**Tethered quadcopter with dronebox**

**Who needs it**
- Police, fire crews and site security need a camera high over a scene all day, without a pilot or battery changes.
- They buy from a specialist equipment catalogue, set it up themselves, and expect spare parts.

**Goals**
- Hover at 60 m for 24 hours, powered from the ground.
- Carry a 640 g day and thermal gimbal camera. It has a round base 60 mm across with four M3 threads at 28 x 24 mm.
- Send 100 Mb/s to the ground.
- Take off and land unattended, and be down from 60 m within 40 s.
- Come home if ground power fails.

**Limits**
- Ready to fly: at most 1.0 x 1.15 m on the ground and 0.65 m high.
- Mass: 35 kg complete, carried by two people.
- Supply: 120 to 230 V AC from a 2.5 kW source.
- Landing load: 100 N downward on the landing place.

**Where it works**
- Outdoors in rain and dust, IP54, up to 35 °C.
- On the ground, or bolted with M8 bolts to a flat vehicle platform. The bolt pattern is ours to publish.
- The aircraft stays on board while the vehicle drives, with nobody lashing it down.

**Safety**
- One stop control, reached without putting a hand under the propellers.
- A leak to earth or a broken tether must cut the supply.

**Business**
- 100 a year.
- A premium product: reliability comes before price, but the volume won't carry much tooling.
- We are a small equipment maker with our own workshop and assembly room. Regional suppliers cover machining, casting, sheet work, moulding, printing, composites, finishing, electronics and cable assembly.

# The design

**What 60 metres of tether asks for**

The tether settles the voltage first. I allow 2 kW for the aircraft. At 400 V that is 5 A, and two 0.5 mm² cores, 140 m out and back, have 0.0175 x 140 / 0.5 = 4.9 ohms, so they lose about 25 V. Sending the motors' own 25 V up would take 80 A. For the same share of loss the copper must grow 256 times, to 128 mm² a core, or about 138 kg over 60 m. So the tether carries 400 V, and a converter in the aircraft steps it down to 25 V.

The tether is 3 mm across, with aramid for the pull, and 70 m weigh 850 g. I estimate the aircraft at 3.5 kg without its camera. In a hover the rotors lift 3.5 + 0.64 + 0.73 kg, or 48 N, plus 15 N of line tension: about 16 N each. I expect 32 N at most from each 5010 motor with its 425 mm propeller. That margin is for gusts and long life, and it needs a thrust test.

**Landing without a pilot**

A flat pad would leave the last half metre to vision and calm air. Since the tether already leads home, I let a winch pull the aircraft down while it keeps its thrust a little above its weight. A cone under the aircraft drops into a funnel, both sloping at 47 degrees. Above the funnel, a square acetal cradle catches the four landing struts in its corners and turns them to their heading. The cone's foot, 114 mm across, enters the 168.6 mm opening with 27 mm to spare on each side.

The funnel rides on four posts with springs and yields 22 mm. Each spring gives about 0.52 N/mm, so together they push 59 N at the top and 105 N at the stops. Each post runs in a sleeve with a bush at either end, 55 mm clear between them, so the docked aircraft's tilt is taken as a couple.

The tether is anchored in the cone, and the struts run from there to the motor mounts. A 100 N pull therefore goes up to the rotors at 100 / 4 / sin 47° = 34 N a strut; the central frame takes only its inward part, 23 N from each arm.

I considered a lid. It would have to clear propellers that span 895 mm and an antenna 232 mm above the decks. In 1.5 mm aluminium that is about 1.7 m², or 7 kg, before hinges and a drive. I leave the bay open and let it drain. Only the front room, with the mains electronics, is closed against rain.

**The winch**

The drum's core is 150 mm across and 150 mm wide. Three layers of 50 turns hold about 75 m, enough for the 70 m. At the outer layer the tether lies at a radius of 82.5 mm, so a 100 N landing pull needs 8.3 N m. A 200 W servo motor peaks at 3.8 N m; driving the drum directly it would give only 46 N. A 20 to 60 tooth belt triples this to about 11 N m, or 133 N. The rated 3.7 N m gives 45 N, three times the hovering tension. The drum turns in two 6004 bearings; the peak belt pull of 240 N and the line's 100 N are small loads for them, beside static ratings of over 4 kN.

To hold the aircraft in transport I could add a latch to the pad, but it needs its own actuator and can jam with ice. A spring-applied brake on the drum does the job without power: 16 N m / 0.0825 m = 194 N, against the 60 N that stows the aircraft. It costs 3.5 kg.

A stepper moves the level wind 3 mm for each turn of the drum. At the end of its 146 mm stroke the landing pull has a sideways part of about 27 N; the screw gives 100 N. The tether then passes a fixed eyelet, a sheave on a sprung arm that measures its tension, and two guide sheaves under the funnel. Every sheave is 60 mm at the root, 20 tethers across. At 100 N the arm sits on its second stop, which takes up to 2 x 100 x 80 / 40 = 400 N.

**The aircraft**

Each arm is a 20 x 1 mm tube of 7075. At full thrust, 32 N acts 240 mm outside the clamp; with a section modulus of 270 mm³ that is 28 MPa, or about 90 MPa at the edge of the locating screw's hole, even without help from the strut. Carbon tube would save about 18 g an arm. I take aluminium because the motor controller is bonded inside, and the wall carries its heat into the propeller's wash. The frame plates are 2 mm 7075, and the motor mounts are milled from 6061.

The camera is bought with its pan and tilt drives, and hangs on four silicone mounts of 2.6 N/mm. With its plate it weighs 0.66 kg, so it bounces at √(4 x 2600 / 0.66) / 2π = 20 Hz.

A 22.2 V, 1.8 Ah battery takes over when ground power fails. Its 40 Wh last 82 s even at the converter's full 1750 W.

**A hundred boxes a year**

This volume pays for programs and jigs, hardly for moulds. The box is 1.5 mm 5052 sheet, laser-cut, folded, powder coated and riveted. Winch and guide plates are 4 mm sheet. Shafts and the pad's posts are turned from 303 stainless, sheaves from acetal. The aircraft's shells, the radome and the landing cone are sintered in PA12, which forms their bosses and sockets without tooling. The one moulded piece is the rubber boot round the camera's base, since it must roll as the camera sways.

Thin sheet shouldn't take a vehicle's jolts. Solid 10 mm bars under the floor carry pad, winch and floor to twelve M8 points. They weigh about 1.5 kg.

**Wires, stop and assembly**

Mains passes a breaker, a filter and a contactor to the 400 V supply. Its output, watched by an insulation monitor, reaches the drum through a slip ring. A leak or a broken tether drops the contactor. Data ride on the power pair. Most cables cross the wet bay in side ducts, and they enter the front room through glands.

The stop button is on the rear wall at y = 462 mm; the propeller discs end at 447 mm. Pressed in flight, it cuts the 400 V, and the winch brings the aircraft down on its battery.

The floor, walls and ducts are riveted first. The finished winch drops in, then electronics, guides and pad, and the decks close the box. For service the guard rails slide out and the decks unscrew, the spool slides off its shaft once the winch frame is open, the tether's inner end is freed, and the encoder ring and a circlip are off, and the aircraft comes off its tether with one plug and one nut.

**Check against the brief**

- Size: met. 895 x 1024 x 570 mm over propeller discs, handles, feet and antenna, within 1000 x 1150 x 650 mm.
- Mass: missed. I add up 29.1 + 4.0 + 1.2 + 3.5 + 0.64 = 38.4 kg. The brake and the solid bars, there for the drive on a vehicle, are 5 kg of it. Before release 3.4 kg must come off, beginning with a smaller brake on the motor's shaft, where 16 / 3 = 5.3 N m hold as much; the belt must then be proven to hold the docked aircraft through the jolts. The large brake is 3.5 kg in all and the smaller one weighs something too, so part of the 3.4 kg has to be found elsewhere; where, and how the brake sits on the motor, is still to be worked out.
- Carrying: two people lift about 190 N each at the end handles. Walls and handles still need a load test.
- Down from 60 m in 40 s: met on paper. At 1600 degrees a second the innermost layer still gives 2.1 m/s, so about 28 s. Of the 12 s left, the slow last metre takes 10 if the controller keeps it at 0.1 m/s, which is still to be set.
- Landing load of 100 N: met on paper. Shoulders on the posts back up the springs, the pad carrier's arms see 25 x 99 / 64 = 39 MPa, or 77 MPa if only two opposite posts bear, where 5052-H32 yields at about 190 MPa, and the winch can pull 133 N.
- 60 m for 24 hours: to be tested. The tether reaches, with nearly 10 m left on the drum.
- Camera of 640 g: it fits its mounts; the lift is to be tested.
- 100 Mb/s: the modems are rated for it; to be tested through slip ring and tether.
- Supply: to be tested. The two supplies give 2350 W at full output, so they keep within 2.5 kW only if they are at least 94% efficient. Their efficiency has to be confirmed; if it is lower, the controller must cap what they draw together. At 120 V, 2.5 kW is 21 A, within the 25 A breaker.
- Unattended take-off and landing, and return on power failure: to be tested.
- IP54: to be tested.
- 35 °C: to be tested. The heat sink should run 0.8 K/W x 40 W = 32 K above the air in a hover. At its most, 69 W, it would settle at 55 K, or 90 °C on such a day; whether converter and vision computer bear that, and for how long, must be worked out, or the sink enlarged.
- Driving while docked: to be tested. I estimate that the brake holds through jolts of 2.8 g upward and 2.3 g sideways.
- Stop control: met. The start button sits 60 mm beside it. On the rear deck it would lie under a propeller disc, about 135 mm below the docked aircraft's blades, where a hand could be struck even with a delay. On the rear wall its face is at y = 467 mm, 20 mm outside the discs.
- Leak and broken tether: provided for, to be tested.
- Vehicle mount: met, with twelve M8 points: four at 504 x 460 mm and four at 220 x 140 mm about the box's middle, and four at 248 x 200 mm about a point 260 mm behind it.
- Price: not costed.
- Set-up by the buyer, and spare parts: not shown. Instructions and a spares list have to be written, and tried on users.

The model doesn't have the lighter build yet: it still weighs 38.4 kg, with the large brake on the drum.

design.py (build123d, millimetres) builds the pieces and their assembly, and ends with product, the parts list, where each made piece names the folder of its shop programs. Its other words: bodies: what moves as one, the first standing still; joins: how the copies of a body hold; joints: a tree, each at 0 in the pose drawn; stops: copies that meet at the end of a range; couples: gears, screws, belts and cables; springs: their two ends; cables: drawn only; order: each copy with the way it comes from, and how far; show: about six seconds of the product at work; yearly: how many are made in a year; spec: the ratings, loads, sizes and flows of such a product; drives: what moves each axis; tools: tool points with their payload; balances: it walks, flies, swims or balances; unit: two parts of one bought reducer or screw. Part 1 of 5:

FILE: design.py
"""Tethered dronebox: a riveted box with supply, winch and landing pad, and the quadcopter that docks in it."""
import math
from functools import cache

from build123d import *


UP, DOWN, RIGHT, LEFT, REAR, FRONT = (0, 0, 1), (0, 0, -1), (1, 0, 0), (-1, 0, 0), (0, 1, 0), (0, -1, 0)
SIDES = (-1, 1)
ON_BASE = (Align.CENTER, Align.CENTER, Align.MIN)
PITCH = {3: 0.5, 4: 0.7, 5: 0.8, 6: 1.0, 8: 1.25}  # ISO coarse threads
CLEAR = {3: 3.4, 4: 4.5, 5: 5.5, 6: 6.6, 8: 9}  # ISO 273 medium
CLINCH_HOLE = {4: 5.4, 5: 6.4}  # self-clinching nuts
RIVET_HOLE, GROMMET_HOLE, LEAD_GROMMET_HOLE, GLAND_HOLE = 4.1, 20, 11, 16.3
INSERT_D, INSERT_L = 4, 4  # M3 heat-set insert
CIRCLIP_T, CIRCLIP_SLOT = 1, 1.1
DRUM_CIRCLIP_T, DRUM_CIRCLIP_SLOT = 1.2, 1.3
SHAFT_CIRCLIPS, BORE_CIRCLIP = {10: (9.6, 1.8, 3.3, 1.5, 2.4), 15: (14.3, 2.2, 3.6, 1.7, 3.3), 25: (23.9, 3, 4.4, 2, 4.5)}, (23, 2.5, 4.2, 2, 5.1)  # DIN 471 and DIN 472: groove, width, lug, plier hole, gap
STUD_D, STUD_L = 5, 12  # flush self-clinching stud
SUNK_D, SUNK_IN = 11.2, 0.2  # head of an ISO 10642 M5, and how far it lies under the face
RIVET_NUT_HOLE, RIVET_NUT_HEAD = 11, (15, 1.5)  # M8
THIN_NUT = (18, 24, 4)  # M18 x 1: thread, across flats, height

# Box. Its panels share one origin, on the ground under the middle of the bay.
T, BEND_R = 1.5, 1.5  # skin and its inner bend radius
PLATE_T, PLATE_R = 4, 5  # winch and guide plates
HALF_W, HALF_L, CORNER = 277, 462, 58
WALL_END_Y = HALF_L - CORNER + 1
EDGE_BREAK = 0.3  # chamfer on the open edges of decks and long walls
FOOT_H, FOOT_X, FOOT_Y = 10, 252, 370
FLOOR = FOOT_H + T
FLOOR_RAIL_L, FLOOR_RAIL_W, FLOOR_RAIL_PITCH, VEHICLE_Y = 490, 25, 160, 230  # rails and pad base are as high as the feet, so that a vehicle's twelve M8 bolts clamp solid metal
BASE_L, BASE_BAR_W, BASE_LINK_W, BASE_BOLT_X = 376, 18, 14, 110
WALL_TOP, RIM = 335, 22
RIM_END, MITRE, MITRE_GAP = 5, 22.5, 1.6  # the rim runs on round the corners, as a seat for the gasket
RIM_L = 2 * (HALF_L - CORNER - RIM_END)
GASKET_T, GASKET_GAP, SPACER_D = 3, 2, 8  # closed-cell foam, squeezed by a third down to the spacers at its screws
DECK_Z = WALL_TOP + GASKET_GAP
TOP = DECK_Z + T
BAY_Y, DECK_LIP, DECK_LIP_W, DECK_R = 206, 28, 500, 3
BULKHEAD_Y, BULKHEAD_LIP, BULKHEAD_GAP = 250, 18, 0.3
WALL_STUD_Y, WALL_STUD_Z, WALL_STUD_PITCH, WALL_STUD_COUNT = -261, 80, 55, 5  # flush under the paint, they draw the long walls onto the front bulkhead
LAP_Y, SEAM_Y, SEAM_Z, SEAM_PITCH, SEAM_RIVETS = 380, 393, 32, 29, 11
FLOOR_LIP, FLOOR_RIVET_Z = 24, 24
HANDLE_Y, HANDLE_Z, HANDLE_HOLES, HANDLE_L, HANDLE_H, HANDLE_T = 290, 323, 120, 142, 50, 20
HANDLE_PLATE_W = 16  # behind each handle
DUCT_X, DUCT_TOP, DUCT_LIP, DUCT_CABLE = 190, 140, 24, (-170, 90)
UPRIGHT_W, UPRIGHT_DEEP, UPRIGHT_TOP, BEACON_Z, BEACON_LEAD_X = 34, 20, 330, 285, 260
PANEL_Y, PANEL_Z, PANEL_W, PANEL_H, PANEL_RIM = -325, 215, 112, 160, 18  # connector panel
FAN_X, FAN_Z, FAN_S, FAN_T, FAN_HOLES, FAN_BORE = 95, 232, 120, 25, 105, 115  # 120 mm fans, one blowing in and one out
TRAY_X, TRAY_Y, TRAY_DEEP, TRAY_TOP, TRAY_LEG_Y, TRAY_LEG_W = 215, -359, 150, 100, -345, 110
TRAY_LIP = 14  # along both long edges, they carry the units from leg to leg
DOME_Y, DOME_D, DOME_H, DOME_SCREW_R = 378, 150, 46, 66
START_X, BUTTON_HOLE = 60, 16.2  # beside the stop button
STOP_Z, SWITCH_HOLE = 250, 22.3  # in the middle of the rear wall, clear of the propellers; holes to IEC 60947-5-1
RADIO_X = 52  # under the radome

# Guard round the bay
POST_X, POST_Y, POST_D, POST_H = 222, 230, 22, 44
RAIL_D, RAIL_WALL, RAIL_Z = 14, 1.5, 31
CROSS_D, CROSS_WALL, CROSS_Z, CROSS_SOCKET = 10, 1, 14, 7
CRANK_END, CRANK_R, CRANK_ANGLE, CRANK_SLANT = 16, 20, 35, 15

# Winch
DRUM_Y, DRUM_Z, CORE_D, CORE_WALL, DRUM_W, FLANGE_D = 352, 150, 150, 2, 150, 190
TETHER_D, LAYERS = 3, 3
COIL_D = CORE_D + 2 * LAYERS * TETHER_D
BAR_D, BAR_R, HUB_SCREW_R = 10, 67.9, 28
BAR_L = DRUM_W - 0.3  # the bars centre the core, and draw the flanges tight against it
WINCH_X, WINCH_FRONT, WINCH_REAR, WINCH_TOP, WINCH_FOOT, WINCH_SCREW_X = 100, 110, 410, 204, 36, 124
WINCH_Y, WINCH_L, WINCH_SCREW_PITCH, WINCH_BOLT_PITCH = (WINCH_FRONT + WINCH_REAR) / 2, WINCH_REAR - WINCH_FRONT, 130, 200  # a rail under each foot takes two of the vehicle's bolts
SHAFT_D, SEAT_D, END_D, SHAFT_BORE, SHAFT_LEFT, SHAFT_RIGHT, SEAT_L = 25, 20, 19, 8, -186, 143, 15
BEARING_D, BEARING_W = 42, 12  # 6004, stainless and sealed
SHIM_T = 0.5  # behind the pulley side's bearing, chosen at assembly for 0.1 of end play
HOUSING_L, HOUSING_SPIGOT, HOUSING_D, HOUSING_SCREW_R, HOUSING_SINK = 14, 48, 72, 29.5, 4
BRAKE_D, BRAKE_L, BRAKE_SCREW_R, BRAKE_WASHER = 128, 57.4, 56, (12, 6.4, 1.6)  # its 16 N m hold 194 N in the tether: the stowed aircraft through jolts of 2.8 g upward and 2.3 g sideways
BELT_PITCH, BELT_W, SMALL_TEETH, LARGE_TEETH, BELT_CENTRES = 5, 15, 20, 60, 197.43  # for an HTD 600-5M belt
PULLEY_L, PULLEY_HUB, PULLEY_FLANGE = 28, 8, 1.5
MOTOR_Y, MOTOR_S, MOTOR_L, MOTOR_SCREW_R, MOTOR_PILOT, MOTOR_SHAFT, BELT_SLACK = DRUM_Y - BELT_CENTRES, 60, 95, 35, 50, 14, 4
READER_R, READER_HOLES = 49.3, 28
WIND_Y, WIND_SCREW_Z, WIND_ROD_Z, WIND_EYE_Z, WIND_TRAVEL, WIND_LEAD = 215, 86, 34, 56, 73, 2
CARRIAGE_L, CARRIAGE_W, NUT_HOLES, NEMA17_HOLES = 24, 26, 16, 31
PROBE_D, PROBE_L, PROBE_GAP, HOME_Z = 8, 30, 1, 66  # inductive switches
ROD_D, PIN_D, STAY_R = 10, 10, 72
KEYS = {"hub": (8, 7, 20, 4), "end": (6, 6, 18, 3.5)}  # DIN 6885 A: width, height, length, depth in the shaft
HUB_L, HUB_FLANGE, HUB_SPIGOT = 26, 8, 34
HUB_KEY_X, BRAKE_KEY_X, PULLEY_KEY_X = 62, -133, 130
BELT_GUARD_X, BELT_GUARD = 147, [(123, 99), (403, 99), (403, 207), (123, 179)]  # its face, in y and z
HOOD_X, HOOD_FRONT, HOOD_APRON, HOOD_SKIRT = 151, 103, 104, 62
HOOD_TOP = WINCH_TOP + T

# Guides, tension arm and pad
GUIDE_X, GUIDE_Z, GUIDE_YS = 40, 82, (-31.5, 36)
SHEAVE_D, SHEAVE_W, GROOVE_DEEP, GROOVE_R, GROOVE_FLANK = 67, 14, 3.5, 2, 35  # the groove's root is 20 tethers across
SHEAVE_BEARING = (8, 22, 7)  # 608
PIVOT_Y, PIVOT_Z, LEVER_L, LEVER_W, LEVER_T, LEVER_X, LEVER_SWING = -140, 140, 80, 18, 8, -17, 36
KEEPER_R, KEEPER_D, KEEPER_L, KEEPER_TURNS = SHEAVE_D / 2 + TETHER_D, 3, 24, (-70, 0, 70)  # pins half a tether off the arm sheave's rim
GUIDE_KEEPER_YZ = (2, 60)
FAIRLEAD_Y, FAIRLEAD_Z, FAIRLEAD_H, FAIRLEAD_BOSS, TENON_H = -62, 33, 20, 32, 8  # brings the tether into the sheave's plane
EYELET_BORE, EYELET_HEAD, TRUMPET_R, TRUMPET_ANGLE, EYELET_LIPS = 8, (28, 4), 30, 30, (4, 2)  # up to this lean the tether bends no tighter than on a sheave
EYELET_THREAD, EYELET_HOLE = THIN_NUT[0], THIN_NUT[0] + 0.3
STOP_RS, PEG_R, PEG_D, PEG_L, SPRING_X, SPRING_PIN_Y = (26, 40), 45, 6, 28, -28.5, -236  # the second stop takes the landing pull
TENSION_SPRING = dict(wire=2.8, outer=20, active_coils=18, pitch=3.2, free_length=88)  # wound open, so it has no initial tension: the arm swings between 3 and 60 N in the tether
PAD_POST_XY, PAD_POST_D, PAD_PLAY, PAD_SPIGOT, PAD_TRAVEL, CARRIER_Z, CARRIER_ARM_W = 70, 10, 0.15, (8, 7.5), 22, 140.5, 24
PAD_SPRING = dict(wire=1.4, outer=18, active_coils=14, free_length=90)  # 59 to 105 N together; 60 N in the tether stow the aircraft on the stops
PAD_SLEEVE_D, PAD_SLEEVE_L, PAD_SLEEVE_NECK, PAD_COLLAR = 16, 64, 9, (26, 14)  # a bush at each end takes the docked aircraft's tilt as a couple
SEAT_WASHER = (20, 10.5, 2)
CRADLE_TOP, CRADLE_T, CRADLE_HALF, CRADLE_ROD_XY, CRADLE_PLAY = 221, 8, 98, 91, 0.3  # its corners turn the struts to their heading, and hold them
BUSH_WALL, BUSH_FLANGE, BUSH_FLANGE_D, PAD_BUSH_L, PIVOT_BUSH_L = 1, 1, 18, 10, 5
FUNNEL_T, FUNNEL_TOP = 1.5, 186
FUNNEL_Z = CARRIER_Z + PLATE_T + FUNNEL_T

# Aircraft. Its origin is where the arms' axes meet.
AIR_Z, REACH, FLIGHT = 464, 332, 60000
ARM_D, ARM_WALL, ARM_ROOT, ARM_END = 20, 1, 48, 294
ARM_TURNS = (225, 315, 45, 135)  # front left, front right, rear right, rear left
PROP_TURNS = (18, -13, -42, 19)
PROP_D, PROP_HUB_H, PROP_HOLES, BLADE_Z = 425, 16, 12, 12
BLADE = [(8, 17, 4, 0, 0), (20, 18, 4, 8, 0), (32, 24, 3.7, 17, -1), (45, 34, 3.4, 21, -4), (58, 41, 3.1, 21, -6), (75, 42, 2.9, 18, -6), (100, 38, 2.6, 14, -5), (145, 28, 2, 10, -3), (190, 17, 1.5, 8, -1), (207, 12, 1.2, 7, 0), (PROP_D / 2, 6, 1, 7, 0)]  # radius, chord, thickness, pitch angle, lead
ROTOR_D, ROTOR_H, ROTOR_SCREW_R = 57, 27, 12.5  # 5010 outrunner
FRAME_Z, FRAME_T = 13, 2
CLAMP_RS, CLAMP_W, CLAMP_T, CLAMP_GAP, CLAMP_HOLES = (55, 88), 34, 8, 0.4, 27
LOCATOR_HOLE = 3.1  # a screw through the outer lower clamp sets each arm's reach and roll
ARM_SEAL_D, ARM_SEAL_FROM, ARM_SEAL_L, ARM_SLOT, SADDLE_TOP = 24, 98, 22, 23.2, -4
MOUNT_D, MOUNT_W, MOUNT_FROM, MOUNT_STEP, MOUNT_SEAT, MOUNT_POCKET, MOUNT_BOLTS = 54, 26, -68, -32, -3, (38, 6), (-61, -46)
PHASE_D, PORT_D, PORT_YZ, PORT_END = 5.5, 6, (4.5, -3.5), -21  # the motor's lead, 3 x 1.5 mm2, lies sunk under the bell
ESC_D, ESC_L, ESC_FROM = 17.8, 60, 195  # each motor controller is bonded into its arm, where the propeller's wash cools it
ARM_LEADS = {"red": (3.4, -3.4, 0), "black": (3.4, 3.4, 0), "white": (2, 0, 4.8)}  # its 2.5 mm2 cores and its command lead: diameter, and place in the arm's bung
STRUT_D, STRUT_WALL, STRUT_ANGLE, APEX_Z, STRUT_FROM, STRUT_L, STRUT_SOCKET = 8, 1, 47, 101, 80, 387, 26
STRUT_SEAT, SOCKET_R = STRUT_D + 0.4, 6.7  # bonded
CONE_APEX, CONE_BOTTOM, CONE_TOP, CONE_WALL, SENSOR_Z, SENSOR_SCREW_R, BALL_Z = 90, 151, 171, 3, 166, 17.5, 172
CONE_CROWN, CONE_CROWN_WALL = (60, 200), 2  # above its rim the cone tapers in again, so that the cradle centres it as it climbs out
BALL_D, BALL_W, BALL_SEAT_W, STEM_D, STEM_PITCH, TETHER_PLUG_D = 22, 15, 7, 10, 0.75, 9  # the plug passes through ball and nut
SHELL_T, BELLY_Z, CROWN_Z = 2, -46, 81
SHELL_RIM = [(31, -120), (53, -103), (83, -63), (83, 80), (38, 116)]
BELLY_FLOOR = [(20, -100), (38, -88), (66, -55), (66, 70), (30, 100)]
FACETS = [((-31, -120, 15), (31, -120, 15), (0, -111, 56)), ((31, -120, 15), (53, -103, 15), (47, -94, 58)), ((53, -103, 15), (83, -63, 15), (47, -94, 58)),
          ((83, -63, 15), (80, -46, 33), (47, -94, 58)), ((80, -46, 33), (40, -28, 77), (47, -94, 58)), ((83, -63, 15), (83, 80, 15), (80, 0, 33)),
          ((80, -46, 33), (80, 28, 33), (40, -28, 77)), ((80, 28, 33), (83, 80, 15), (36, 40, 76)), ((83, 80, 15), (38, 116, 15), (32, 86, 60)),
          ((-38, 116, 15), (38, 116, 15), (0, 92, 58)), ((-32, 86, 61), (32, 86, 61), (0, 10, 81)), ((-47, -94, 61), (47, -94, 61), (0, -12, 81))]
SHELL_SCREW_XY = (74, 20)
MAST_Y, MAST_Z, MAST_D, MAST_H = 102, 60, 22, 46
VENT_AT, VENT_LEAN, VENT_D, VENT_H = (-17, 82, 62.05), 14.74, 10, 5
CAMERA_Y, CAMERA_BASE_D, CHIN_Z, CHIN_TOP, TILT_Z, CHIN_R = -60, 60, -81, -20, -134, (52, 39)
DAMPER_H, CAMERA_SWAY = 15, 2
CAMERA_DAMPER, STACK_DAMPER = (12, 8), (8, 5)  # end and waist; camera and autopilot each bounce at 20 Hz, under the rotors' 68
BOOT_T, BOOT_TOP, BOOT_BOTTOM, BOOT_ROLL, BOOT_GRIP, BOOT_BEAD = 0.8, -48, -62, 4, 0.5, (2, 4)  # closes the chin round the camera's base, and lets it sway
GARTER_D, GARTER_GROOVE, GARTER_BITE = 2, 0.3, 0.1
CAMERA_Z = -FRAME_Z - 2 * FRAME_T - DAMPER_H
SINK_EDGE, SINK_T = [(54, 8), (54, 74), (34, 92)], 5
FIN_Y, FINS, FIN_T, FIN_PITCH, FIN_L, FIN_H = 47, 15, 1.5, 5.5, 66, 12  # 0.8 K/W under the fan, for 40 W in a hover and 69 W at most
SINK_FAN_S, SINK_FAN_T, SINK_FAN_BORE, SINK_FAN_HOLES = 60, 15, 57, 50
CONVERTER_Y, COMPUTER_Y, COMPUTER_SIZE, EAR_T = 27, 69, (56, 44, 17), 2  # both lie on the heat sink
AUTOPILOT_Y, AIR_RADIO_Y, STACK_Y, STACK_SIZE, AIR_MODEM_Y = -60, -88, -72, (66, 56), 62
SENSOR_SOCKET_XY, SENSOR_SOCKET_D, FAN_LEAD_XY, FAN_LEAD_D, LEAD_SEAL_HOLE, LEAD_SEAL_LIP = (22, -1), 10, (38, -1), 2, 6, 0.5
BATTERY_Y, BATTERY_SIZE, BATTERY_PAD, CHARGER_X = 28, (36, 104, 32), 1, -52
BATTERY_LEG_XY = [(0, -39), (-24, 78), (24, 78)]  # the battery's tray stands clear of the frame's heat, and comes off to open the way to the board
PLUG_X, PLUG_SIZE, PLUG_PITCH = 58, (21, 38, 10), 11  # XT90, on edge outside the row of clamp screws, so that its halves slide apart
CONTROL_T, POWER_T, BOARD_R, BOARD_HOLE, STANDOFF_H = 1.6, 2, 4, 3.2, 8
POWER_BOARD, POWER_CORNER, POWER_HOLES, CONTROL_BOARD, CONTROL_HOLES = (76, 66), 8, (50, 50), (110, 80), (100, 70)
CONTROL_PLUGS = {"24 V": (-40, 20), "Stop": (-40, -2), "Brake": (-40, -20), "Fans": (-26, 32), "Beacons": (-12, 32), "Drive": (4, 32), "Stepper": (24, 32),
                 "Encoder": (48, 14), "Router": (48, -12), "Tension": (24, -32), "Start": (6, -32), "Switches": (37, -32), "Contactor": (-49, -12)}
QUADRANTS = ((-1, -1), (1, -1), (1, 1), (-1, 1))  # of the arms, in their order
POWER_PADS = {"Converter": (0, 22), "Battery": (0, 9), "25 V": (-10, -28), "5 V": (10, -28), "Charger": (-15, 29), "Fan": (15, 29),
              **{f"{name} {k}": (s * x, t * 14) for name, x in (("Motor", 32), ("Command", 23.5)) for k, (s, t) in enumerate(QUADRANTS, 1)}}
POWER_WIRES = {"Converter": ((11, 0), 4), "Battery": ((10, 0), 3.6), **{f"Motor {k}": ((0, 7.2), 4.5) for k in range(1, 5)}}  # pitch and hole of soldered wires and of XT60 sockets

# Cased units: length, width, height, hole pattern and thread
UNITS = {"Tether supply": (310, 140, 60, (280, 110), 5), "Mains filter": (50, 70, 45, (0, 50), 5), "Contactor": (45, 56, 70, (0, 36), 5),
         "Auxiliary supply": (215, 115, 30, (150, 50), 4), "Ground battery": (140, 30, 44, (110, 0), 4), "Ground modem": (80, 48, 26, (60, 0), 4),
         "Router": (56, 120, 28, (0, 90), 4), "Winch drive": (60, 80, 48, (40, 60), 4), "Station antenna": (70, 70, 18, (50, 0), 4),
         "Insulation monitor": (56, 90, 28, (0, 60), 4), "Fuse box": (30, 20, 36, (18, 0), 4)}


def at(point, way=UP, x_way=None):
    """The place at a point with its z along a way."""
    return Location(Plane(origin=point, z_dir=way, x_dir=x_way))


def pattern(w, h):
    return [(x, y) for x in sorted({-w / 2, w / 2}) for y in sorted({-h / 2, h / 2})]


def circle_of(r, count, start=0):
    return [(r * math.cos(math.radians(start + k * 360 / count)), r * math.sin(math.radians(start + k * 360 / count))) for k in range(count)]


def spots(place, points, z=0):
    return [place * Pos(x, y, z) for x, y in points]


def behind(places, depth):
    """The far face of a stack, looking away from it."""
    return [p * Pos(0, 0, -depth) * Rot(180, 0, 0) for p in places]


def both_sides(half):
    return half + [(-x, y) for x, y in half[::-1]]


def cone_r(z):
    return (z - CONE_APEX) / math.tan(math.radians(STRUT_ANGLE))


def chin_r(z):
    """Inside the chin."""
    lip = CHIN_Z + CAMERA_SWAY
    return CHIN_R[1] - SHELL_T + (CHIN_R[0] - CHIN_R[1]) * (z - lip) / (CHIN_TOP - lip)


# Places of fasteners: the face that the head bears on, z toward the head.
ENDS = [Rot(0, 0, 0), Rot(0, 0, 180)]  # front and rear, or right and left


def underneath(points, z=FOOT_H):
    return [at((x, y, z), DOWN, RIGHT) for x, y in points]


def unit_holes(name):
    return behind(spots(UNIT_AT[name], pattern(*UNITS[name][3])), T)


SEAM = [at((HALF_W, s * SEAM_Y, SEAM_Z + k * SEAM_PITCH), RIGHT) for s in SIDES for k in range(SEAM_RIVETS)]
SIDE_SILL = [at((HALF_W, k * 120, FLOOR_RIVET_Z), RIGHT) for k in range(-3, 4)]
END_SILL = [at((k * 130 - 195, -HALF_L, FLOOR_RIVET_Z), FRONT) for k in range(4)]
DUCT_RIVETS = [at((HALF_W, 0, DUCT_TOP - 13), RIGHT)]
DUCT_FOOT_X = DUCT_X - 12
DUCT_FOOT_RIVETS = underneath([(DUCT_FOOT_X, k * 200) for k in (-1, 0, 1)])
UPRIGHT_RIVETS = [at((HALF_W, 0, z), RIGHT) for z in (DUCT_TOP + 25, UPRIGHT_TOP - 10)]
BULKHEAD_RIVETS = underneath([(k * 120, -BULKHEAD_Y - 13) for k in range(-2, 3)])
SIDE_RIVETS = SEAM + SIDE_SILL + DUCT_RIVETS + UPRIGHT_RIVETS
RIVETS = [e * p for e in ENDS for p in SIDE_RIVETS + END_SILL + DUCT_FOOT_RIVETS] + BULKHEAD_RIVETS

RIM_INSET, DECK_SCREW_X, DECK_SCREW_PITCH = 14, 80, 98
CHAMFER_WAYS = [Vector(s, -1, 0).normalized() for s in SIDES]
CHAMFER_MIDS = [Vector(s * (HALF_W - CORNER / 2), CORNER / 2 - HALF_L, WALL_TOP) for s in SIDES]
END_DECK_SCREWS = [Pos(k * DECK_SCREW_PITCH, RIM_INSET - HALF_L, TOP) for k in (-2, -1, 1, 2)] + [Pos(m - w * RIM_INSET + Vector(0, 0, TOP - WALL_TOP)) for m, w in zip(CHAMFER_MIDS, CHAMFER_WAYS)]
SIDE_DECK_SCREWS = [Pos(s * (HALF_W - RIM_INSET), -HANDLE_Y, TOP) for s in SIDES]
BULKHEAD_DECK_SCREWS = [Pos(s * DECK_SCREW_X, -BULKHEAD_Y - RIM_INSET, TOP) for s in SIDES]
ONE_DECK_SCREWS = END_DECK_SCREWS + SIDE_DECK_SCREWS + BULKHEAD_DECK_SCREWS
MIDDLE_DECK_SCREW = Pos(0, RIM_INSET - HALF_L, TOP)  # at the front only: the radome stands on its place at the rear
DECK_SCREWS = [e * p for e in ENDS for p in ONE_DECK_SCREWS] + [MIDDLE_DECK_SCREW]

SIDE_HANDLES = [at((HALF_W, s * HANDLE_Y, HANDLE_Z), RIGHT, REAR) for s in SIDES]
END_HANDLE = at((0, -HALF_L, HANDLE_Z), FRONT, RIGHT)
HANDLES = [e * p for e in ENDS for p in (*SIDE_HANDLES, END_HANDLE)]
HANDLE_PLATES = behind(HANDLES, T)
HANDLE_SCREWS = [p for h in HANDLE_PLATES for p in spots(h, pattern(HANDLE_HOLES, 0), PLATE_T)]
STOP_AT = at((0, HALF_L, STOP_Z), REAR)
START_AT = at((START_X, HALF_L, STOP_Z), REAR)
FEET = underneath(pattern(2 * FOOT_X, 2 * FOOT_Y))
VEHICLE_INSERTS = underneath(pattern(2 * FOOT_X, 2 * VEHICLE_Y))
FLOOR_RAILS = [at((s * FOOT_X, 0, 0), UP, REAR) for s in SIDES]
FLOOR_RAIL_XY = [(k * FLOOR_RAIL_PITCH, 0) for k in (-1, 0, 1)]
RAIL_FEET = [p for rail in FLOOR_RAILS for p in behind(spots(rail, FLOOR_RAIL_XY, FOOT_H), 0)]
WALL_STUDS = [at((s * HALF_W, WALL_STUD_Y, WALL_STUD_Z + k * WALL_STUD_PITCH), (-s, 0, 0)) for s in SIDES[::-1] for k in range(WALL_STUD_COUNT)]

PANEL = at((-HALF_W - GASKET_GAP, PANEL_Y, PANEL_Z), LEFT, FRONT)
PANEL_SCREW_XY = pattern(PANEL_W - PANEL_RIM, PANEL_H - PANEL_RIM) + pattern(PANEL_W - PANEL_RIM, 0)
PANEL_SCREWS = spots(PANEL, PANEL_SCREW_XY, T)
PANEL_PARTS = {"Mains inlet": ((-18, -38), 24.2), "Breaker": ((20, -38), 12.2), "Network socket": ((-18, 2), 20.2), "Battery switch": ((0, 42), SWITCH_HOLE), "Earth stud": ((22, 0), STUD_D)}
FANS = [at((s * FAN_X, -BULKHEAD_Y - T, FAN_Z), FRONT, RIGHT) for s in SIDES]
FAN_SCREWS = [p for f in FANS for p in spots(f, pattern(FAN_HOLES, FAN_HOLES), FAN_T)]
GLANDS = [at((s * x, -BULKHEAD_Y - T, z), FRONT) for s in SIDES for x, z in ((252, 54), (228, 80), (252, 106))]  # their caps face the front bay
REAR_GROMMETS = [at((s * 225, BULKHEAD_Y + T / 2, 82), REAR) for s in SIDES]
DUCT_GROMMET = at((DUCT_X + T / 2, *DUCT_CABLE), RIGHT)
HOOD_GROMMET = Pos(-70, 200, HOOD_TOP - T / 2)
BEACON_GROMMET, DOME_GROMMET = Pos(BEACON_LEAD_X, 0, DUCT_TOP - T / 2), Pos(0, DOME_Y - 50, TOP - T / 2)
GROMMETS = REAR_GROMMETS + [e * DUCT_GROMMET for e in ENDS] + [HOOD_GROMMET]

UNIT_AT = {"Tether supply": Pos(50, -358, FLOOR), "Mains filter": Pos(-170, -392, FLOOR), "Contactor": Pos(-170, -318, FLOOR),
           "Auxiliary supply": Pos(-100, -375, TRAY_TOP), "Ground battery": Pos(-100, -300, TRAY_TOP), "Ground modem": Pos(75, -309, TRAY_TOP),
           "Router": Pos(178, -360, TRAY_TOP), "Winch drive": Pos(-5, 195, HOOD_TOP), "Station antenna": Pos(0, DOME_Y, TOP),
           "Insulation monitor": at((0, -BULKHEAD_Y - T, FAN_Z), FRONT, RIGHT), "Fuse box": Pos(6, -295, TRAY_TOP)}
FLOOR_UNITS, TRAY_UNITS = ("Tether supply", "Mains filter", "Contactor"), ("Auxiliary supply", "Ground battery", "Ground modem", "Router", "Fuse box")
CONTROL_AT = Pos(78, -390, TRAY_TOP + STANDOFF_H)
CONTROL_STANDOFFS = spots(CONTROL_AT, pattern(*CONTROL_HOLES), -STANDOFF_H)
TRAY_FEET = underneath([(x, TRAY_LEG_Y + y) for x, y in pattern(2 * TRAY_X + 26, TRAY_LEG_W - 24)])
WINCH_RAILS = [at((s * WINCH_SCREW_X, WINCH_Y, 0), UP, REAR) for s in SIDES]
WINCH_RAIL_XY, WINCH_BOLT_XY = [(k * WINCH_SCREW_PITCH, 0) for k in (-1, 0, 1)], pattern(WINCH_BOLT_PITCH, 0)
WINCH_FEET, WINCH_BOLTS = ([p for rail in WINCH_RAILS for p in behind(spots(rail, xy, FOOT_H), 0)] for xy in (WINCH_RAIL_XY, WINCH_BOLT_XY))
GUIDE_FEET = underneath([(s * 20, y) for y in (-215, -PAD_POST_XY, PAD_POST_XY) for s in SIDES])
DUCT_FEET = underneath(pattern(2 * DUCT_FOOT_X, 2 * PAD_POST_XY))
REAR_BULKHEAD_FEET = underneath([(s * x, BULKHEAD_Y + 14) for s in SIDES for x in (170, 235)])
EARTH_XY = (-226, -430)
FLOOR_EARTHS, DECK_EARTH, TRAY_EARTH = [Pos(*EARTH_XY, FOOT_H), Pos(-170, 430, FOOT_H)], at((-130, -420, TOP), DOWN), Pos(-195, -300, TRAY_TOP - T)
BULKHEAD_EARTH = at((-40, -BULKHEAD_Y, 155), FRONT)
PAD_POSTS = pattern(2 * PAD_POST_XY, 2 * PAD_POST_XY)
CRADLE_RODS = pattern(2 * CRADLE_ROD_XY, 2 * CRADLE_ROD_XY)
FLOOR_UNIT_SCREWS = [p for n in FLOOR_UNITS for p in unit_holes(n)]
TRAY_UNIT_SCREWS = [p for n in TRAY_UNITS for p in unit_holes(n)]
FLOOR_SCREWS = GUIDE_FEET[:2] + REAR_BULKHEAD_FEET
BASE_FEET, POST_FEET, BASE_BOLTS = GUIDE_FEET[2:] + DUCT_FEET, underneath(PAD_POSTS), underneath(pattern(2 * BASE_BOLT_X, 2 * PAD_POST_XY))
BASE_SCREWS = BASE_FEET + POST_FEET + WINCH_FEET
DRY_BAY_SCREWS = TRAY_FEET + FLOOR_UNIT_SCREWS
HOOD_SCREWS = [Pos(s * WINCH_SCREW_X, y, HOOD_TOP) for s in SIDES for y in (130, 222)]
DOME_AT = Pos(0, DOME_Y, TOP)
DOME_SCREWS = behind(spots(DOME_AT, circle_of(DOME_SCREW_R, 4, 45)), T)
POSTS = [e * Pos(s * POST_X, -POST_Y, TOP) * Rot(0, 0, 90 + s * 90) for e in ENDS for s in SIDES]


def on_axle(x, y=DRUM_Y, z=DRUM_Z, way=RIGHT):
    """A place on an axis across the box, with its own x upward."""
    return at((x, y, z), way, UP)


OUTSIDE = WINCH_X + PLATE_T
HOUSINGS = [on_axle(-WINCH_X, way=LEFT), on_axle(WINCH_X)]
HOUSING_SCREW_XY = circle_of(HOUSING_SCREW_R, 4, 45)
HOUSING_SCREWS = [p for h in HOUSINGS for p in spots(h, HOUSING_SCREW_XY, HOUSING_L - HOUSING_SINK)]
HUBS = [on_axle(-DRUM_W / 2), on_axle(DRUM_W / 2, way=LEFT)]
FLANGES = [on_axle(-DRUM_W / 2, way=LEFT), on_axle(DRUM_W / 2)]
HUB_SCREW_XY, BAR_XY = circle_of(HUB_SCREW_R, 4, 45), circle_of(BAR_R, 4, 45)
BRAKE_AT, BRAKE_SCREW_XY = on_axle(-WINCH_X - HOUSING_L, way=LEFT), circle_of(BRAKE_SCREW_R, 3, 60)
SLIP_RING_AT = on_axle(SHAFT_LEFT, way=LEFT)
TIES = [(WIND_Y, WIND_ROD_Z), (390, WIND_ROD_Z), (232, 172)]
TIE_SCREWS = [on_axle(s * OUTSIDE, y, z, (s, 0, 0)) for s in SIDES for y, z in TIES]
STAY_AT = on_axle(-OUTSIDE, DRUM_Y, DRUM_Z - STAY_R, LEFT)
MOTOR_AT, MOTOR_SCREW_XY = on_axle(WINCH_X, MOTOR_Y), circle_of(MOTOR_SCREW_R, 4, 45)
LARGE_PULLEY_AT = on_axle(WINCH_X + SEAT_L + PULLEY_L, way=LEFT)
BELT_X = WINCH_X + SEAT_L + (PULLEY_L - PULLEY_HUB) / 2
SMALL_PULLEY_AT = on_axle(BELT_X - (PULLEY_L + PULLEY_HUB) / 2, MOTOR_Y)
BELT_GUARD_SCREWS = [on_axle(OUTSIDE + T, y, 82) for y in (195, 375)]
READER_AT = on_axle(WINCH_X, way=LEFT) * Rot(0, 0, 180)
READER_XY = [(READER_R, s * READER_HOLES / 2) for s in SIDES]
STEPPER_AT = on_axle(-OUTSIDE, WIND_Y, WIND_SCREW_Z)
CARRIAGE_AT = on_axle(-CARRIAGE_L / 2, WIND_Y, WIND_SCREW_Z)
TARGET_XY = (HOME_Z - WIND_SCREW_Z, 0)

LEVER_AT = on_axle(LEVER_X, PIVOT_Y, PIVOT_Z) * Rot(0, 0, 180 - LEVER_SWING / 2)
SHEAVE_YZ = [*[(y, GUIDE_Z) for y in GUIDE_YS], tuple((LEVER_AT * Pos(LEVER_L, 0)).position)[1:]]
STOP_YZ = [tuple((LEVER_AT * Rot(0, 0, turn) * Pos(r, s * (LEVER_W + PIN_D) / 2)).position)[1:] for s, r, turn in zip(SIDES, STOP_RS, (0, LEVER_SWING))]
PEG_YZ = tuple((LEVER_AT * Pos(PEG_R, 0)).position)[1:]
PIN_YZ = [*STOP_YZ, (SPRING_PIN_Y, PEG_YZ[1]), GUIDE_KEEPER_YZ]
KEEPER_XY = [(LEVER_L + KEEPER_R * math.sin(math.radians(turn)), -KEEPER_R * math.cos(math.radians(turn))) for turn in KEEPER_TURNS]
FAIRLEAD_AT = at((0, FAIRLEAD_Y, FAIRLEAD_Z), REAR, RIGHT)
GUIDE_OUT = GUIDE_X + PLATE_T
PIN_SCREWS = [on_axle(s * GUIDE_OUT, y, z, (s, 0, 0)) for s in SIDES for y, z in PIN_YZ]
POT_AT, POT_XY = on_axle(GUIDE_OUT, PIVOT_Y, PIVOT_Z), pattern(0, 38)
TENSION_FITTED = PEG_YZ[0] - SPRING_PIN_Y + (PEG_D + PIN_D) / 2  # inside the hooks, which lie round the far sides of peg and pin
SEAT_Z = CARRIER_Z - PAD_SLEEVE_L - BUSH_FLANGE - SEAT_WASHER[2]
DOCKED_Y, DOCKED_Z = -PAD_POST_XY, CARRIER_Z - PAD_TRAVEL - PAD_COLLAR[1] + PROBE_D / 2  # the switch sees a sleeve's collar at the end of the stroke
PAD_FITTED = SEAT_Z - FLOOR

AIR = Pos(0, 0, AIR_Z)
ARMS = [Rot(0, 0, turn) for turn in ARM_TURNS]
TIPS = [AIR * a * Pos(REACH, 0, 0) for a in ARMS]
ROTORS = [t * Pos(0, 0, MOUNT_SEAT) * Rot(0, 0, 45) for t in TIPS]
BELLS = [Pos(r.position) * Rot(0, 0, turn) for r, turn in zip(ROTORS, PROP_TURNS)]
ROTOR_SCREW_XY = circle_of(ROTOR_SCREW_R, 4, 45)
CLAMP_SCREWS = [a * Pos(r, s * CLAMP_HOLES / 2, FRAME_Z + FRAME_T) for a in ARMS for r in CLAMP_RS for s in SIDES]
LOCATORS = [a * at((CLAMP_RS[1], 0, -FRAME_Z - FRAME_T), DOWN) for a in ARMS]
CLAMPS = [AIR * a * at((r - flip * CLAMP_T / 2, 0, 0), (flip, 0, 0), (0, 1, 0)) for flip in SIDES for a in ARMS for r in CLAMP_RS]
STRUT_WAY = (math.cos(math.radians(STRUT_ANGLE)), 0, math.sin(math.radians(STRUT_ANGLE)))
STRUT_FOOT = at((0, 0, APEX_Z), STRUT_WAY, REAR) * Pos(0, 0, STRUT_FROM)
STRUT_HEAD = Pos(-REACH, 0, -AIR_Z) * STRUT_FOOT * Pos(0, 0, STRUT_L)
SHELL_SCREW_SPOTS = pattern(*(2 * v for v in SHELL_SCREW_XY))
CAMERA_DAMPER_XY = [(x, CAMERA_Y + y) for x, y in pattern(54, 46)]
CAMERA_SCREW_XY = [(x, CAMERA_Y + y) for x, y in pattern(28, 24)]
STACK_DAMPER_XY = [(x, STACK_Y + y) for x, y in pattern(54, 22)]
STACK_Z = FRAME_Z + FRAME_T + DAMPER_H
BATTERY_TRAY_Z = FRAME_Z + FRAME_T + STANDOFF_H
SINK_AT = Pos(0, 0, BELLY_Z + SHELL_T)
SINK_SCREW_XY = [(s * 48, y) for s in SIDES for y in (14, 58)]
CONVERTER_SCREW_XY = [(s * 46, CONVERTER_Y) for s in SIDES]
COMPUTER_SCREW_XY = [(s * 43, COMPUTER_Y) for s in SIDES]
SINK_FAN_XY = [(x, FIN_Y + y) for x, y in pattern(9 * FIN_PITCH, SINK_FAN_HOLES)]  # between the fins
VENT = Pos(VENT_AT) * Rot(-VENT_LEAN, 0, 0)
SENSOR_SCREW_XY = circle_of(SENSOR_SCREW_R, 3, 90)


# Features that many pieces share

def holes(places, d, depth=12):
    with Locations(*places):
        Cylinder(d / 2, 2 * depth, mode=Mode.SUBTRACT)


def bore(places, d, depth):
    with Locations(*places):
        Cylinder(d / 2, depth, align=(Align.CENTER, Align.CENTER, Align.MAX), mode=Mode.SUBTRACT)


def tapped(places, d, depth):
    """A blind thread, with its tap drill three pitches deeper."""
    core, drilled = (d - PITCH[d]) / 2, depth + 3 * PITCH[d]
    with Locations(*places):
        add(turned([(0, 0), (d / 2, 0), (d / 2, -depth), (core, -depth), (core, -drilled), (0, -drilled - 0.6 * core)]), mode=Mode.SUBTRACT)


def countersinks(places):
    r = SUNK_D / 2 + SUNK_IN
    with Locations(*places):
        Cone(0, r, r, align=(Align.CENTER, Align.CENTER, Align.MAX), mode=Mode.SUBTRACT)


def insert_holes(places):
    bore(places, INSERT_D, INSERT_L + 2)


def outline(points, radius=0, plane=Plane.XY):
    with BuildSketch(plane) as sketch:
        Polygon(*points, align=None)
        if radius:
            fillet(sketch.vertices(), radius)
    return sketch.sketch


def turned(profile):
    """A body of revolution about z from (radius, z) corners."""
    with BuildPart() as body:
        revolve(outline(profile, plane=Plane.XZ), Axis.Z)
    return body.part


def turned_round(profile):
    """The same, anticlockwise, with arcs: a corner's third number is the radius of the convex arc that leads to it."""
    with BuildPart() as body:
        with BuildSketch(Plane.XZ):
            with BuildLine():
                for start, (r, z, *radius) in zip(profile[-1:] + profile, profile):
                    if radius:
                        RadiusArc(start[:2], (r, z), -radius[0])
                    else:
                        Line(start[:2], (r, z))
            make_face()
        revolve(axis=Axis.Z)
    return body.part


def tube(d, bore_d, length):
    with BuildPart() as body:
        Cylinder(d / 2, length, align=ON_BASE)
        bore([Pos(0, 0, length)], bore_d, length)
    return body.part


def fold(corner, outward, way, width, leg, relief=False, t=T, r=BEND_R, mitred=False):
    """A flange on the sheet that is being built. corner: middle of the outer edge; outward: along the sheet to that edge; way: where the flange points."""
    plane = Plane(origin=corner, x_dir=outward, z_dir=Vector(outward).cross(Vector(way)))
    out = r + t
    with Locations(Location(plane)):
        with Locations((-out, t / 2)):
            Box(out + 1, t + 0.2, width, align=(Align.MIN, Align.CENTER, Align.CENTER), mode=Mode.SUBTRACT)
        if relief:
            with Locations(*[(-out - t / 2, t / 2, s * (width + t) / 2) for s in SIDES]):
                Box(out + t, t + 0.2, t, align=(Align.MIN, Align.CENTER, Align.CENTER), mode=Mode.SUBTRACT)
    with BuildSketch(plane) as section:
        with BuildLine():
            CenterArc((-out, out), out, -90, 90)
            CenterArc((-out, out), r, -90, 90)
            Polyline((0, out), (0, leg), (-t, leg), (-t, out))
            Line((-out, 0), (-out, t))
        make_face()
    flange = extrude(section.sketch, width / 2, both=True, mode=Mode.PRIVATE)
    for s in SIDES if mitred else ():
        cut = Location(plane) * Pos(0, 0, s * (width / 2 + RIM_END - MITRE_GAP / 2)) * Rot(90 - s * (90 + MITRE), 0, 0)
        flange = split(flange, Plane(cut), Keep.BOTTOM, Mode.PRIVATE)
    add(flange)


# Box

def make_floor():
    x, y = HALF_W - T - BEND_R - T, HALF_L - T - BEND_R - T
    cut = HALF_W + HALF_L - CORNER - 2.8
    with BuildPart() as floor:
        extrude(outline(both_sides([(cut - y, -y), (x, x - cut), (x, cut - x), (cut - y, y)]), plane=Plane.XY.offset(FOOT_H)), T, dir=UP)
        for s in SIDES:
            fold((s * (HALF_W - T), 0, FOOT_H), (s, 0, 0), UP, 2 * LAP_Y - 8, FLOOR_LIP)
            fold((0, s * (HALF_L - T), FOOT_H), (0, s, 0), UP, 2 * (HALF_W - CORNER) - 16, FLOOR_LIP)
        holes([e * p for e in ENDS for p in SIDE_SILL + END_SILL + DUCT_FOOT_RIVETS] + BULKHEAD_RIVETS, RIVET_HOLE, 5)
        holes(WINCH_FEET + FLOOR_SCREWS + BASE_FEET + DRY_BAY_SCREWS, CLEAR[5])
        holes(FLOOR_EARTHS, STUD_D)
        holes(FEET, CLINCH_HOLE[4])
        holes(RAIL_FEET, CLINCH_HOLE[5])
        holes(POST_FEET + BASE_BOLTS + WINCH_BOLTS, CLEAR[8])
        holes(VEHICLE_INSERTS, RIVET_NUT_HOLE)
        holes(underneath(pattern(290, 200) + pattern(460, 200) + [(0, 300), (0, 430)]), 8)  # drains
    return floor.part


def make_floor_rail():
    with BuildPart() as rail:
        Box(FLOOR_RAIL_L, FLOOR_RAIL_W, FOOT_H, align=ON_BASE)
        bolts = spots(Pos(), pattern(2 * VEHICLE_Y, 0), FOOT_H)
        holes(bolts, CLEAR[8])
        bore(bolts, RIVET_NUT_HEAD[0] + 1, RIVET_NUT_HEAD[1])  # the rivet nut's head bears on this floor
        holes(spots(Pos(), FLOOR_RAIL_XY), CLEAR[5])
        countersinks(underneath(FLOOR_RAIL_XY, 0))
    return rail.part


def long_wall():
    with BuildPart() as wall:
        with Locations((HALF_W - T / 2, 0, FOOT_H)):
            Box(T, 2 * WALL_END_Y, WALL_TOP - FOOT_H, align=ON_BASE)
        fold((HALF_W, 0, WALL_TOP), UP, LEFT, RIM_L, RIM, relief=True, mitred=True)
        holes(SIDE_RIVETS, RIVET_HOLE, 3)
        holes([p for h in SIDE_HANDLES for p in spots(h, pattern(HANDLE_HOLES, 0))], CLEAR[6], 3)
        holes([Pos(HALF_W - RIM_INSET, s * HANDLE_Y, WALL_TOP) for s in SIDES], CLINCH_HOLE[4], 3)
    return wall.part


def make_right_wall():
    with BuildPart() as wall:
        add(long_wall())
        holes(WALL_STUDS[:WALL_STUD_COUNT], STUD_D, 3)
    return wall.part


def make_left_wall():
    with BuildPart() as wall:
        add(long_wall())
        with BuildSketch(Plane(ENDS[1] * PANEL)):
            RectangleRounded(PANEL_W - 2 * PANEL_RIM, PANEL_H - 2 * PANEL_RIM, 6)
        extrude(amount=-5, mode=Mode.SUBTRACT)
        holes([ENDS[1] * p for p in PANEL_SCREWS], CLINCH_HOLE[4])
        holes([ENDS[1] * p for p in WALL_STUDS[WALL_STUD_COUNT:]], STUD_D, 3)
    return wall.part


def end_wall():
    x, y = HALF_W - 1.5 * T, HALF_L - T / 2
    cut = HALF_W + HALF_L - CORNER - T / math.sqrt(2)
    with BuildPart() as wall:
        with BuildSketch(Plane.XY.offset(FOOT_H)):
            with BuildLine():
                FilletPolyline(*both_sides([(cut - y, -y), (x, x - cut), (x, -LAP_Y)])[3:], *[(cut - y, -y), (x, x - cut), (x, -LAP_Y)], radius=BEND_R + T / 2)
            trace(line_width=T)
        extrude(amount=WALL_TOP - FOOT_H, dir=UP)
        with Locations(*[(s * x, CORNER + RIM_END - 1 - HALF_L, WALL_TOP) for s in SIDES]):
            Box(2 * T, RIM, 2 * (T + BEND_R) + 1, align=(Align.CENTER, Align.MIN, Align.CENTER), mode=Mode.SUBTRACT)  # the laps pass under the long walls' rims
        fold((0, -HALF_L, WALL_TOP), UP, REAR, 2 * (HALF_W - CORNER - RIM_END), RIM, relief=True, mitred=True)
        for middle, way in zip(CHAMFER_MIDS, CHAMFER_WAYS):
            fold(middle, UP, -way, CORNER * math.sqrt(2) - 2 * RIM_END, RIM, relief=True, mitred=True)
        holes([e * p for e in ENDS for p in SEAM] + END_SILL, RIVET_HOLE, 5)
        holes(spots(END_HANDLE, pattern(HANDLE_HOLES, 0)), CLEAR[6], 3)
        holes(END_DECK_SCREWS, CLINCH_HOLE[4], 6)
    return wall.part


def make_end_wall():
    with BuildPart() as wall:
        add(end_wall())
        holes([MIDDLE_DECK_SCREW], CLINCH_HOLE[4], 6)
    return wall.part


def make_rear_wall():
    with BuildPart() as wall:
        add(end_wall())
        holes([ENDS[1] * STOP_AT], SWITCH_HOLE, 3)
        holes([ENDS[1] * START_AT], BUTTON_HOLE, 3)
    return wall.part


def make_handle_plate():
    with BuildPart() as plate:
        with BuildSketch():
            RectangleRounded(HANDLE_L, HANDLE_PLATE_W, 3)
        extrude(amount=PLATE_T)
        holes(spots(Pos(), pattern(HANDLE_HOLES, 0)), CLEAR[6])
    return plate.part

def make_front_bulkhead():
    """Its edge follows the floor's lip, the handle plates and the walls' rims closely, and leaves only slits for the sealant."""
    x, notch = HALF_W - T, HALF_W - RIM - BULKHEAD_GAP
    lip, plate = x - T - BULKHEAD_GAP, x - PLATE_T - BULKHEAD_GAP
    sill, step, rim = FOOT_H + FLOOR_LIP + T, HANDLE_Z - HANDLE_PLATE_W / 2 - T, WALL_TOP - T - BULKHEAD_GAP
    edge = [(lip - BEND_R, FLOOR), (lip, FLOOR + BEND_R), (lip, sill), (x, sill), (x, step), (plate, step), (plate, rim), (notch, rim), (notch, WALL_TOP)]
    with BuildPart() as bulkhead:
        extrude(outline(both_sides(edge), plane=Plane.XZ.offset(BULKHEAD_Y)), T, dir=FRONT)
        fold((0, -BULKHEAD_Y, WALL_TOP), UP, FRONT, 2 * notch, RIM, relief=True)
        fold((0, -BULKHEAD_Y, FLOOR), DOWN, FRONT, 2 * notch, RIM, relief=True)
        for s in SIDES:
            fold((s * x, -BULKHEAD_Y, (sill + step) / 2), (s, 0, 0), FRONT, step - sill, BULKHEAD_LIP, relief=True)
        holes(WALL_STUDS, CLEAR[5], 4)
        holes(BULKHEAD_RIVETS, RIVET_HOLE, 5)
        holes(BULKHEAD_DECK_SCREWS, CLINCH_HOLE[4], 6)
        holes(FANS, FAN_BORE, 3)
        holes(FAN_SCREWS, CLEAR[4], FAN_T + 3)
        holes(GLANDS, GLAND_HOLE, 3)
        holes(unit_holes("Insulation monitor"), CLEAR[4], 3)
        holes([BULKHEAD_EARTH], STUD_D, 3)
    return bulkhead.part


def make_rear_bulkhead():
    x, gate = HALF_W - RIM - 1, HOOD_X + 6
    with BuildPart() as bulkhead:
        extrude(outline(both_sides([(gate, HOOD_TOP + 2), (gate, FLOOR), (x, FLOOR), (x, WALL_TOP)]), plane=Plane.XZ.offset(-BULKHEAD_Y)), T, dir=REAR)
        fold((0, BULKHEAD_Y, WALL_TOP), UP, REAR, 2 * x, RIM)
        for s in SIDES:
            fold((s * (x + gate) / 2, BULKHEAD_Y, FLOOR), DOWN, REAR, x - gate, RIM + 2)
        holes([ENDS[1] * p for p in BULKHEAD_DECK_SCREWS], CLINCH_HOLE[4], 6)
        holes(REAR_BULKHEAD_FEET, CLINCH_HOLE[5], 5)
        holes(REAR_GROMMETS, GROMMET_HOLE, 3)
    return bulkhead.part


def make_duct():
    length, wall = 2 * BULKHEAD_Y - 2, HALF_W - T
    with BuildPart() as duct:
        with Locations(((DUCT_X + wall) / 2, 0, DUCT_TOP - T / 2)):
            Box(wall - DUCT_X, length, T)
        fold((wall, 0, DUCT_TOP), RIGHT, DOWN, length, DUCT_LIP)
        fold((DUCT_X, 0, DUCT_TOP), LEFT, DOWN, length, DUCT_TOP - FLOOR)
        fold((DUCT_X + T, 0, FLOOR), DOWN, LEFT, length, DUCT_LIP)
        with BuildSketch(Plane.XY.offset(DUCT_TOP)):
            with Locations(*[(226, s * 125) for s in SIDES]):
                SlotOverall(70, 8, rotation=90)
        extrude(amount=-T, mode=Mode.SUBTRACT)
        holes(DUCT_RIVETS + DUCT_FOOT_RIVETS, RIVET_HOLE, 5)
        holes(DUCT_FEET, CLINCH_HOLE[5], 5)
        holes([DUCT_GROMMET], GROMMET_HOLE, 3)
        holes([BEACON_GROMMET], LEAD_GROMMET_HOLE, 3)
    return duct.part


def make_upright():
    height, wall = UPRIGHT_TOP - DUCT_TOP - 1, HALF_W - T
    with BuildPart() as upright:
        with Locations((wall - T / 2, 0, UPRIGHT_TOP - height / 2)):
            Box(T, UPRIGHT_W, height)
        for s in SIDES:
            fold((wall, s * UPRIGHT_W / 2, UPRIGHT_TOP - height / 2), (0, s, 0), LEFT, height, UPRIGHT_DEEP)
        holes(UPRIGHT_RIVETS, RIVET_HOLE, 5)
    return upright.part


def deck_edge(inset, inner_y):
    x, y, slant = HALF_W - inset, HALF_L - inset, CORNER - inset * (2 - math.sqrt(2))
    return both_sides([(x - slant, -y), (x, slant - y), (x, -inner_y)])


def deck():
    with BuildPart() as plate:
        extrude(outline(deck_edge(0, BAY_Y), DECK_R, Plane.XY.offset(DECK_Z)), T, dir=UP)
        fold((0, -BAY_Y, TOP), REAR, DOWN, DECK_LIP_W, DECK_LIP, relief=True)
        holes(ONE_DECK_SCREWS, CLEAR[4])
        holes(POSTS[:2], CLEAR[5])
        holes([DECK_EARTH], STUD_D)  # under the paint
    return plate.part


def make_front_deck():
    with BuildPart() as plate:
        add(deck())
        holes([MIDDLE_DECK_SCREW], CLEAR[4])
    return plate.part


def make_rear_deck():
    with BuildPart() as plate:
        add(deck())
        holes([ENDS[1] * p for p in DOME_SCREWS], CLEAR[3])
        holes([ENDS[1] * p for p in unit_holes("Station antenna")], CLEAR[4])
        holes([ENDS[1] * DOME_GROMMET], LEAD_GROMMET_HOLE)  # antenna lead
    return plate.part


def make_deck_gasket():
    with BuildPart() as gasket:
        extrude(outline(deck_edge(0.5, BULKHEAD_Y), 3), GASKET_T, dir=UP)
        extrude(outline(deck_edge(RIM, BULKHEAD_Y + RIM), 5), GASKET_T, dir=UP, mode=Mode.SUBTRACT)
        holes([Pos(p.position.X, p.position.Y) for p in (*ONE_DECK_SCREWS, MIDDLE_DECK_SCREW)], SPACER_D)
    return gasket.part


def make_panel():
    with BuildPart() as panel:
        with BuildSketch():
            RectangleRounded(PANEL_W, PANEL_H, 6)
        extrude(amount=T)
        holes(spots(Pos(), PANEL_SCREW_XY), CLEAR[4])
        for xy, d in PANEL_PARTS.values():
            holes([Pos(*xy)], d)
    return panel.part


def make_panel_gasket():
    with BuildPart() as gasket:
        with BuildSketch():
            RectangleRounded(PANEL_W, PANEL_H, 6)
            RectangleRounded(PANEL_W - 2 * PANEL_RIM, PANEL_H - 2 * PANEL_RIM, 6, mode=Mode.SUBTRACT)
        extrude(amount=GASKET_T)
        holes(spots(Pos(), PANEL_SCREW_XY), SPACER_D)
    return gasket.part


def make_tray():
    with BuildPart() as tray:
        with BuildSketch(Plane.XY.offset(TRAY_TOP - T)):
            with Locations((0, TRAY_Y)):
                Rectangle(2 * TRAY_X, TRAY_DEEP)
            for place, size in ((UNIT_AT["Auxiliary supply"], (120, 70)), (CONTROL_AT, (80, 50)), (UNIT_AT["Router"], (32, 68)), (UNIT_AT["Ground modem"], (40, 28))):
                with Locations(tuple(place.position)[:2]):
                    RectangleRounded(*size, 10, mode=Mode.SUBTRACT)  # air from below
        extrude(amount=T)
        for s in SIDES:
            fold((0, TRAY_Y + s * TRAY_DEEP / 2, TRAY_TOP), (0, s, 0), DOWN, 2 * TRAY_X, TRAY_LIP)
            fold((s * TRAY_X, TRAY_LEG_Y, TRAY_TOP), (s, 0, 0), DOWN, TRAY_LEG_W, TRAY_TOP - FLOOR, relief=True)
            fold((s * (TRAY_X - T), TRAY_LEG_Y, FLOOR), DOWN, (s, 0, 0), TRAY_LEG_W, 26)
        holes(TRAY_FEET, CLINCH_HOLE[5], 5)
        holes(TRAY_UNIT_SCREWS, CLEAR[4], 3)
        holes(CONTROL_STANDOFFS, CLEAR[3], 3)
        holes([TRAY_EARTH], STUD_D, 3)
    return tray.part


def make_radome():
    r = DOME_D / 2
    with BuildPart() as dome:
        for wall, mode in ((0, Mode.ADD), (SHELL_T, Mode.SUBTRACT)):
            with BuildSketch(Plane.XZ) as section:
                Polygon((0, 0), (r - wall, 0), (r - 5 - wall, DOME_H * 0.5), (r - 28 - wall / 2, DOME_H - wall), (0, DOME_H - wall), align=None)
                fillet(section.vertices().filter_by(lambda v: v.X > 1 and v.Y > 1), 22 - wall)
            revolve(axis=Axis.Z, mode=mode)
        bosses = spots(Pos(), circle_of(DOME_SCREW_R, 4, 45))
        with Locations(*bosses):
            Cone(8, 5, 14, align=ON_BASE)
        insert_holes(behind(bosses, 0))
    return dome.part


# Guard

POST_PROFILE = [(0, 0), (POST_D / 2 - 0.5, 0), (POST_D / 2, 0.5), (POST_D / 2, POST_H - 2), (POST_D / 2 - 2, POST_H), (0, POST_H)]
POST_THREAD = 10


def make_guard_post():
    with BuildPart() as post:
        add(turned(POST_PROFILE))
        tapped([at((0, 0, 0), DOWN)], 5, POST_THREAD)
        holes([at((0, 0, RAIL_Z), REAR)], RAIL_D + 0.1, POST_D)
        bore([at((POST_D / 2, 0, CROSS_Z), RIGHT)], CROSS_D + 0.1, CROSS_SOCKET)
        bore([Pos(0, 0, POST_H)], 5, POST_H - RAIL_Z)
    return post.part


RAIL_L = 2 * POST_Y + POST_D


def make_rail():
    return tube(RAIL_D, RAIL_D - 2 * RAIL_WALL, RAIL_L)


CROSS_HALF = POST_X - POST_D / 2 + CROSS_SOCKET - 0.5
CRANK_TANGENT = CRANK_R * math.tan(math.radians(CRANK_ANGLE / 2))
CRANK_RUN, CRANK_RISE = ((CRANK_SLANT + 2 * CRANK_TANGENT) * f(math.radians(CRANK_ANGLE)) for f in (math.cos, math.sin))
CRANK_X = CROSS_HALF - CRANK_END - CRANK_TANGENT


def make_cross_tube():
    half = [(CRANK_X - CRANK_RUN, CRANK_RISE), (CRANK_X, 0), (CROSS_HALF, 0)]
    with BuildPart() as cross:
        with BuildLine(Plane.XZ):
            FilletPolyline(*both_sides(half)[3:], *half, radius=CRANK_R)
        with BuildSketch(Plane.YZ.offset(-CROSS_HALF)):
            Circle(CROSS_D / 2)
            Circle(CROSS_D / 2 - CROSS_WALL, mode=Mode.SUBTRACT)
        sweep()
    return cross.part


# Winch

def winch_plate(s, *windows):
    """The side plate at s * WINCH_X, with what both sides have."""
    shelf = BULKHEAD_Y - 8
    edge = [(WINCH_FRONT, FLOOR), (WINCH_REAR, FLOOR), (WINCH_REAR, WINCH_TOP + 8), (DRUM_Y - 24, WINCH_TOP), (WINCH_FRONT, WINCH_TOP)]
    plane = Plane.YZ.offset(s * WINCH_X)
    with BuildPart() as plate:
        extrude(outline(edge, plane=plane), PLATE_T, dir=(s, 0, 0))
        for window in (*windows, [(130, 40), (180, 40), (180, 90), (130, 90)]):
            extrude(outline(window, 10, plane), PLATE_T, dir=(s, 0, 0), mode=Mode.SUBTRACT)
        fold((s * WINCH_X, WINCH_Y, FLOOR), DOWN, (s, 0, 0), WINCH_L, WINCH_FOOT, t=PLATE_T, r=PLATE_R)
        fold((s * WINCH_X, (WINCH_FRONT + shelf) / 2, WINCH_TOP), UP, (s, 0, 0), shelf - WINCH_FRONT, WINCH_FOOT - 2, True, PLATE_T, PLATE_R)
        holes(WINCH_FEET, CLINCH_HOLE[5], 7)
        holes(WINCH_BOLTS, CLEAR[8], 7)  # room for the tips of the vehicle's bolts
        holes(HOOD_SCREWS, CLINCH_HOLE[4], 7)
        holes(TIE_SCREWS, CLEAR[5], 5)
        holes(HOUSINGS, HOUSING_SPIGOT + 0.3, 5)
        holes(HOUSING_SCREWS, 4)
    return plate.part


def make_left_winch_plate():
    with BuildPart() as plate:
        add(winch_plate(-1, [(255, 40), (368, 40), (368, 68), (335, 68), (288, 112), (288, 180), (255, 180)], [(130, 120), (212, 120), (212, 180), (130, 180)]))
        holes([STEPPER_AT], 22.4, 5)  # NEMA 17 pilot
        holes(spots(STEPPER_AT, pattern(NEMA17_HOLES, NEMA17_HOLES)), CLEAR[3], 5)
        holes([STAY_AT], CLEAR[4], 5)
        holes(spots(BRAKE_AT, BRAKE_SCREW_XY, -HOUSING_L), CLEAR[6] + 1, 5)  # room for the tips of the brake's screws
    return plate.part
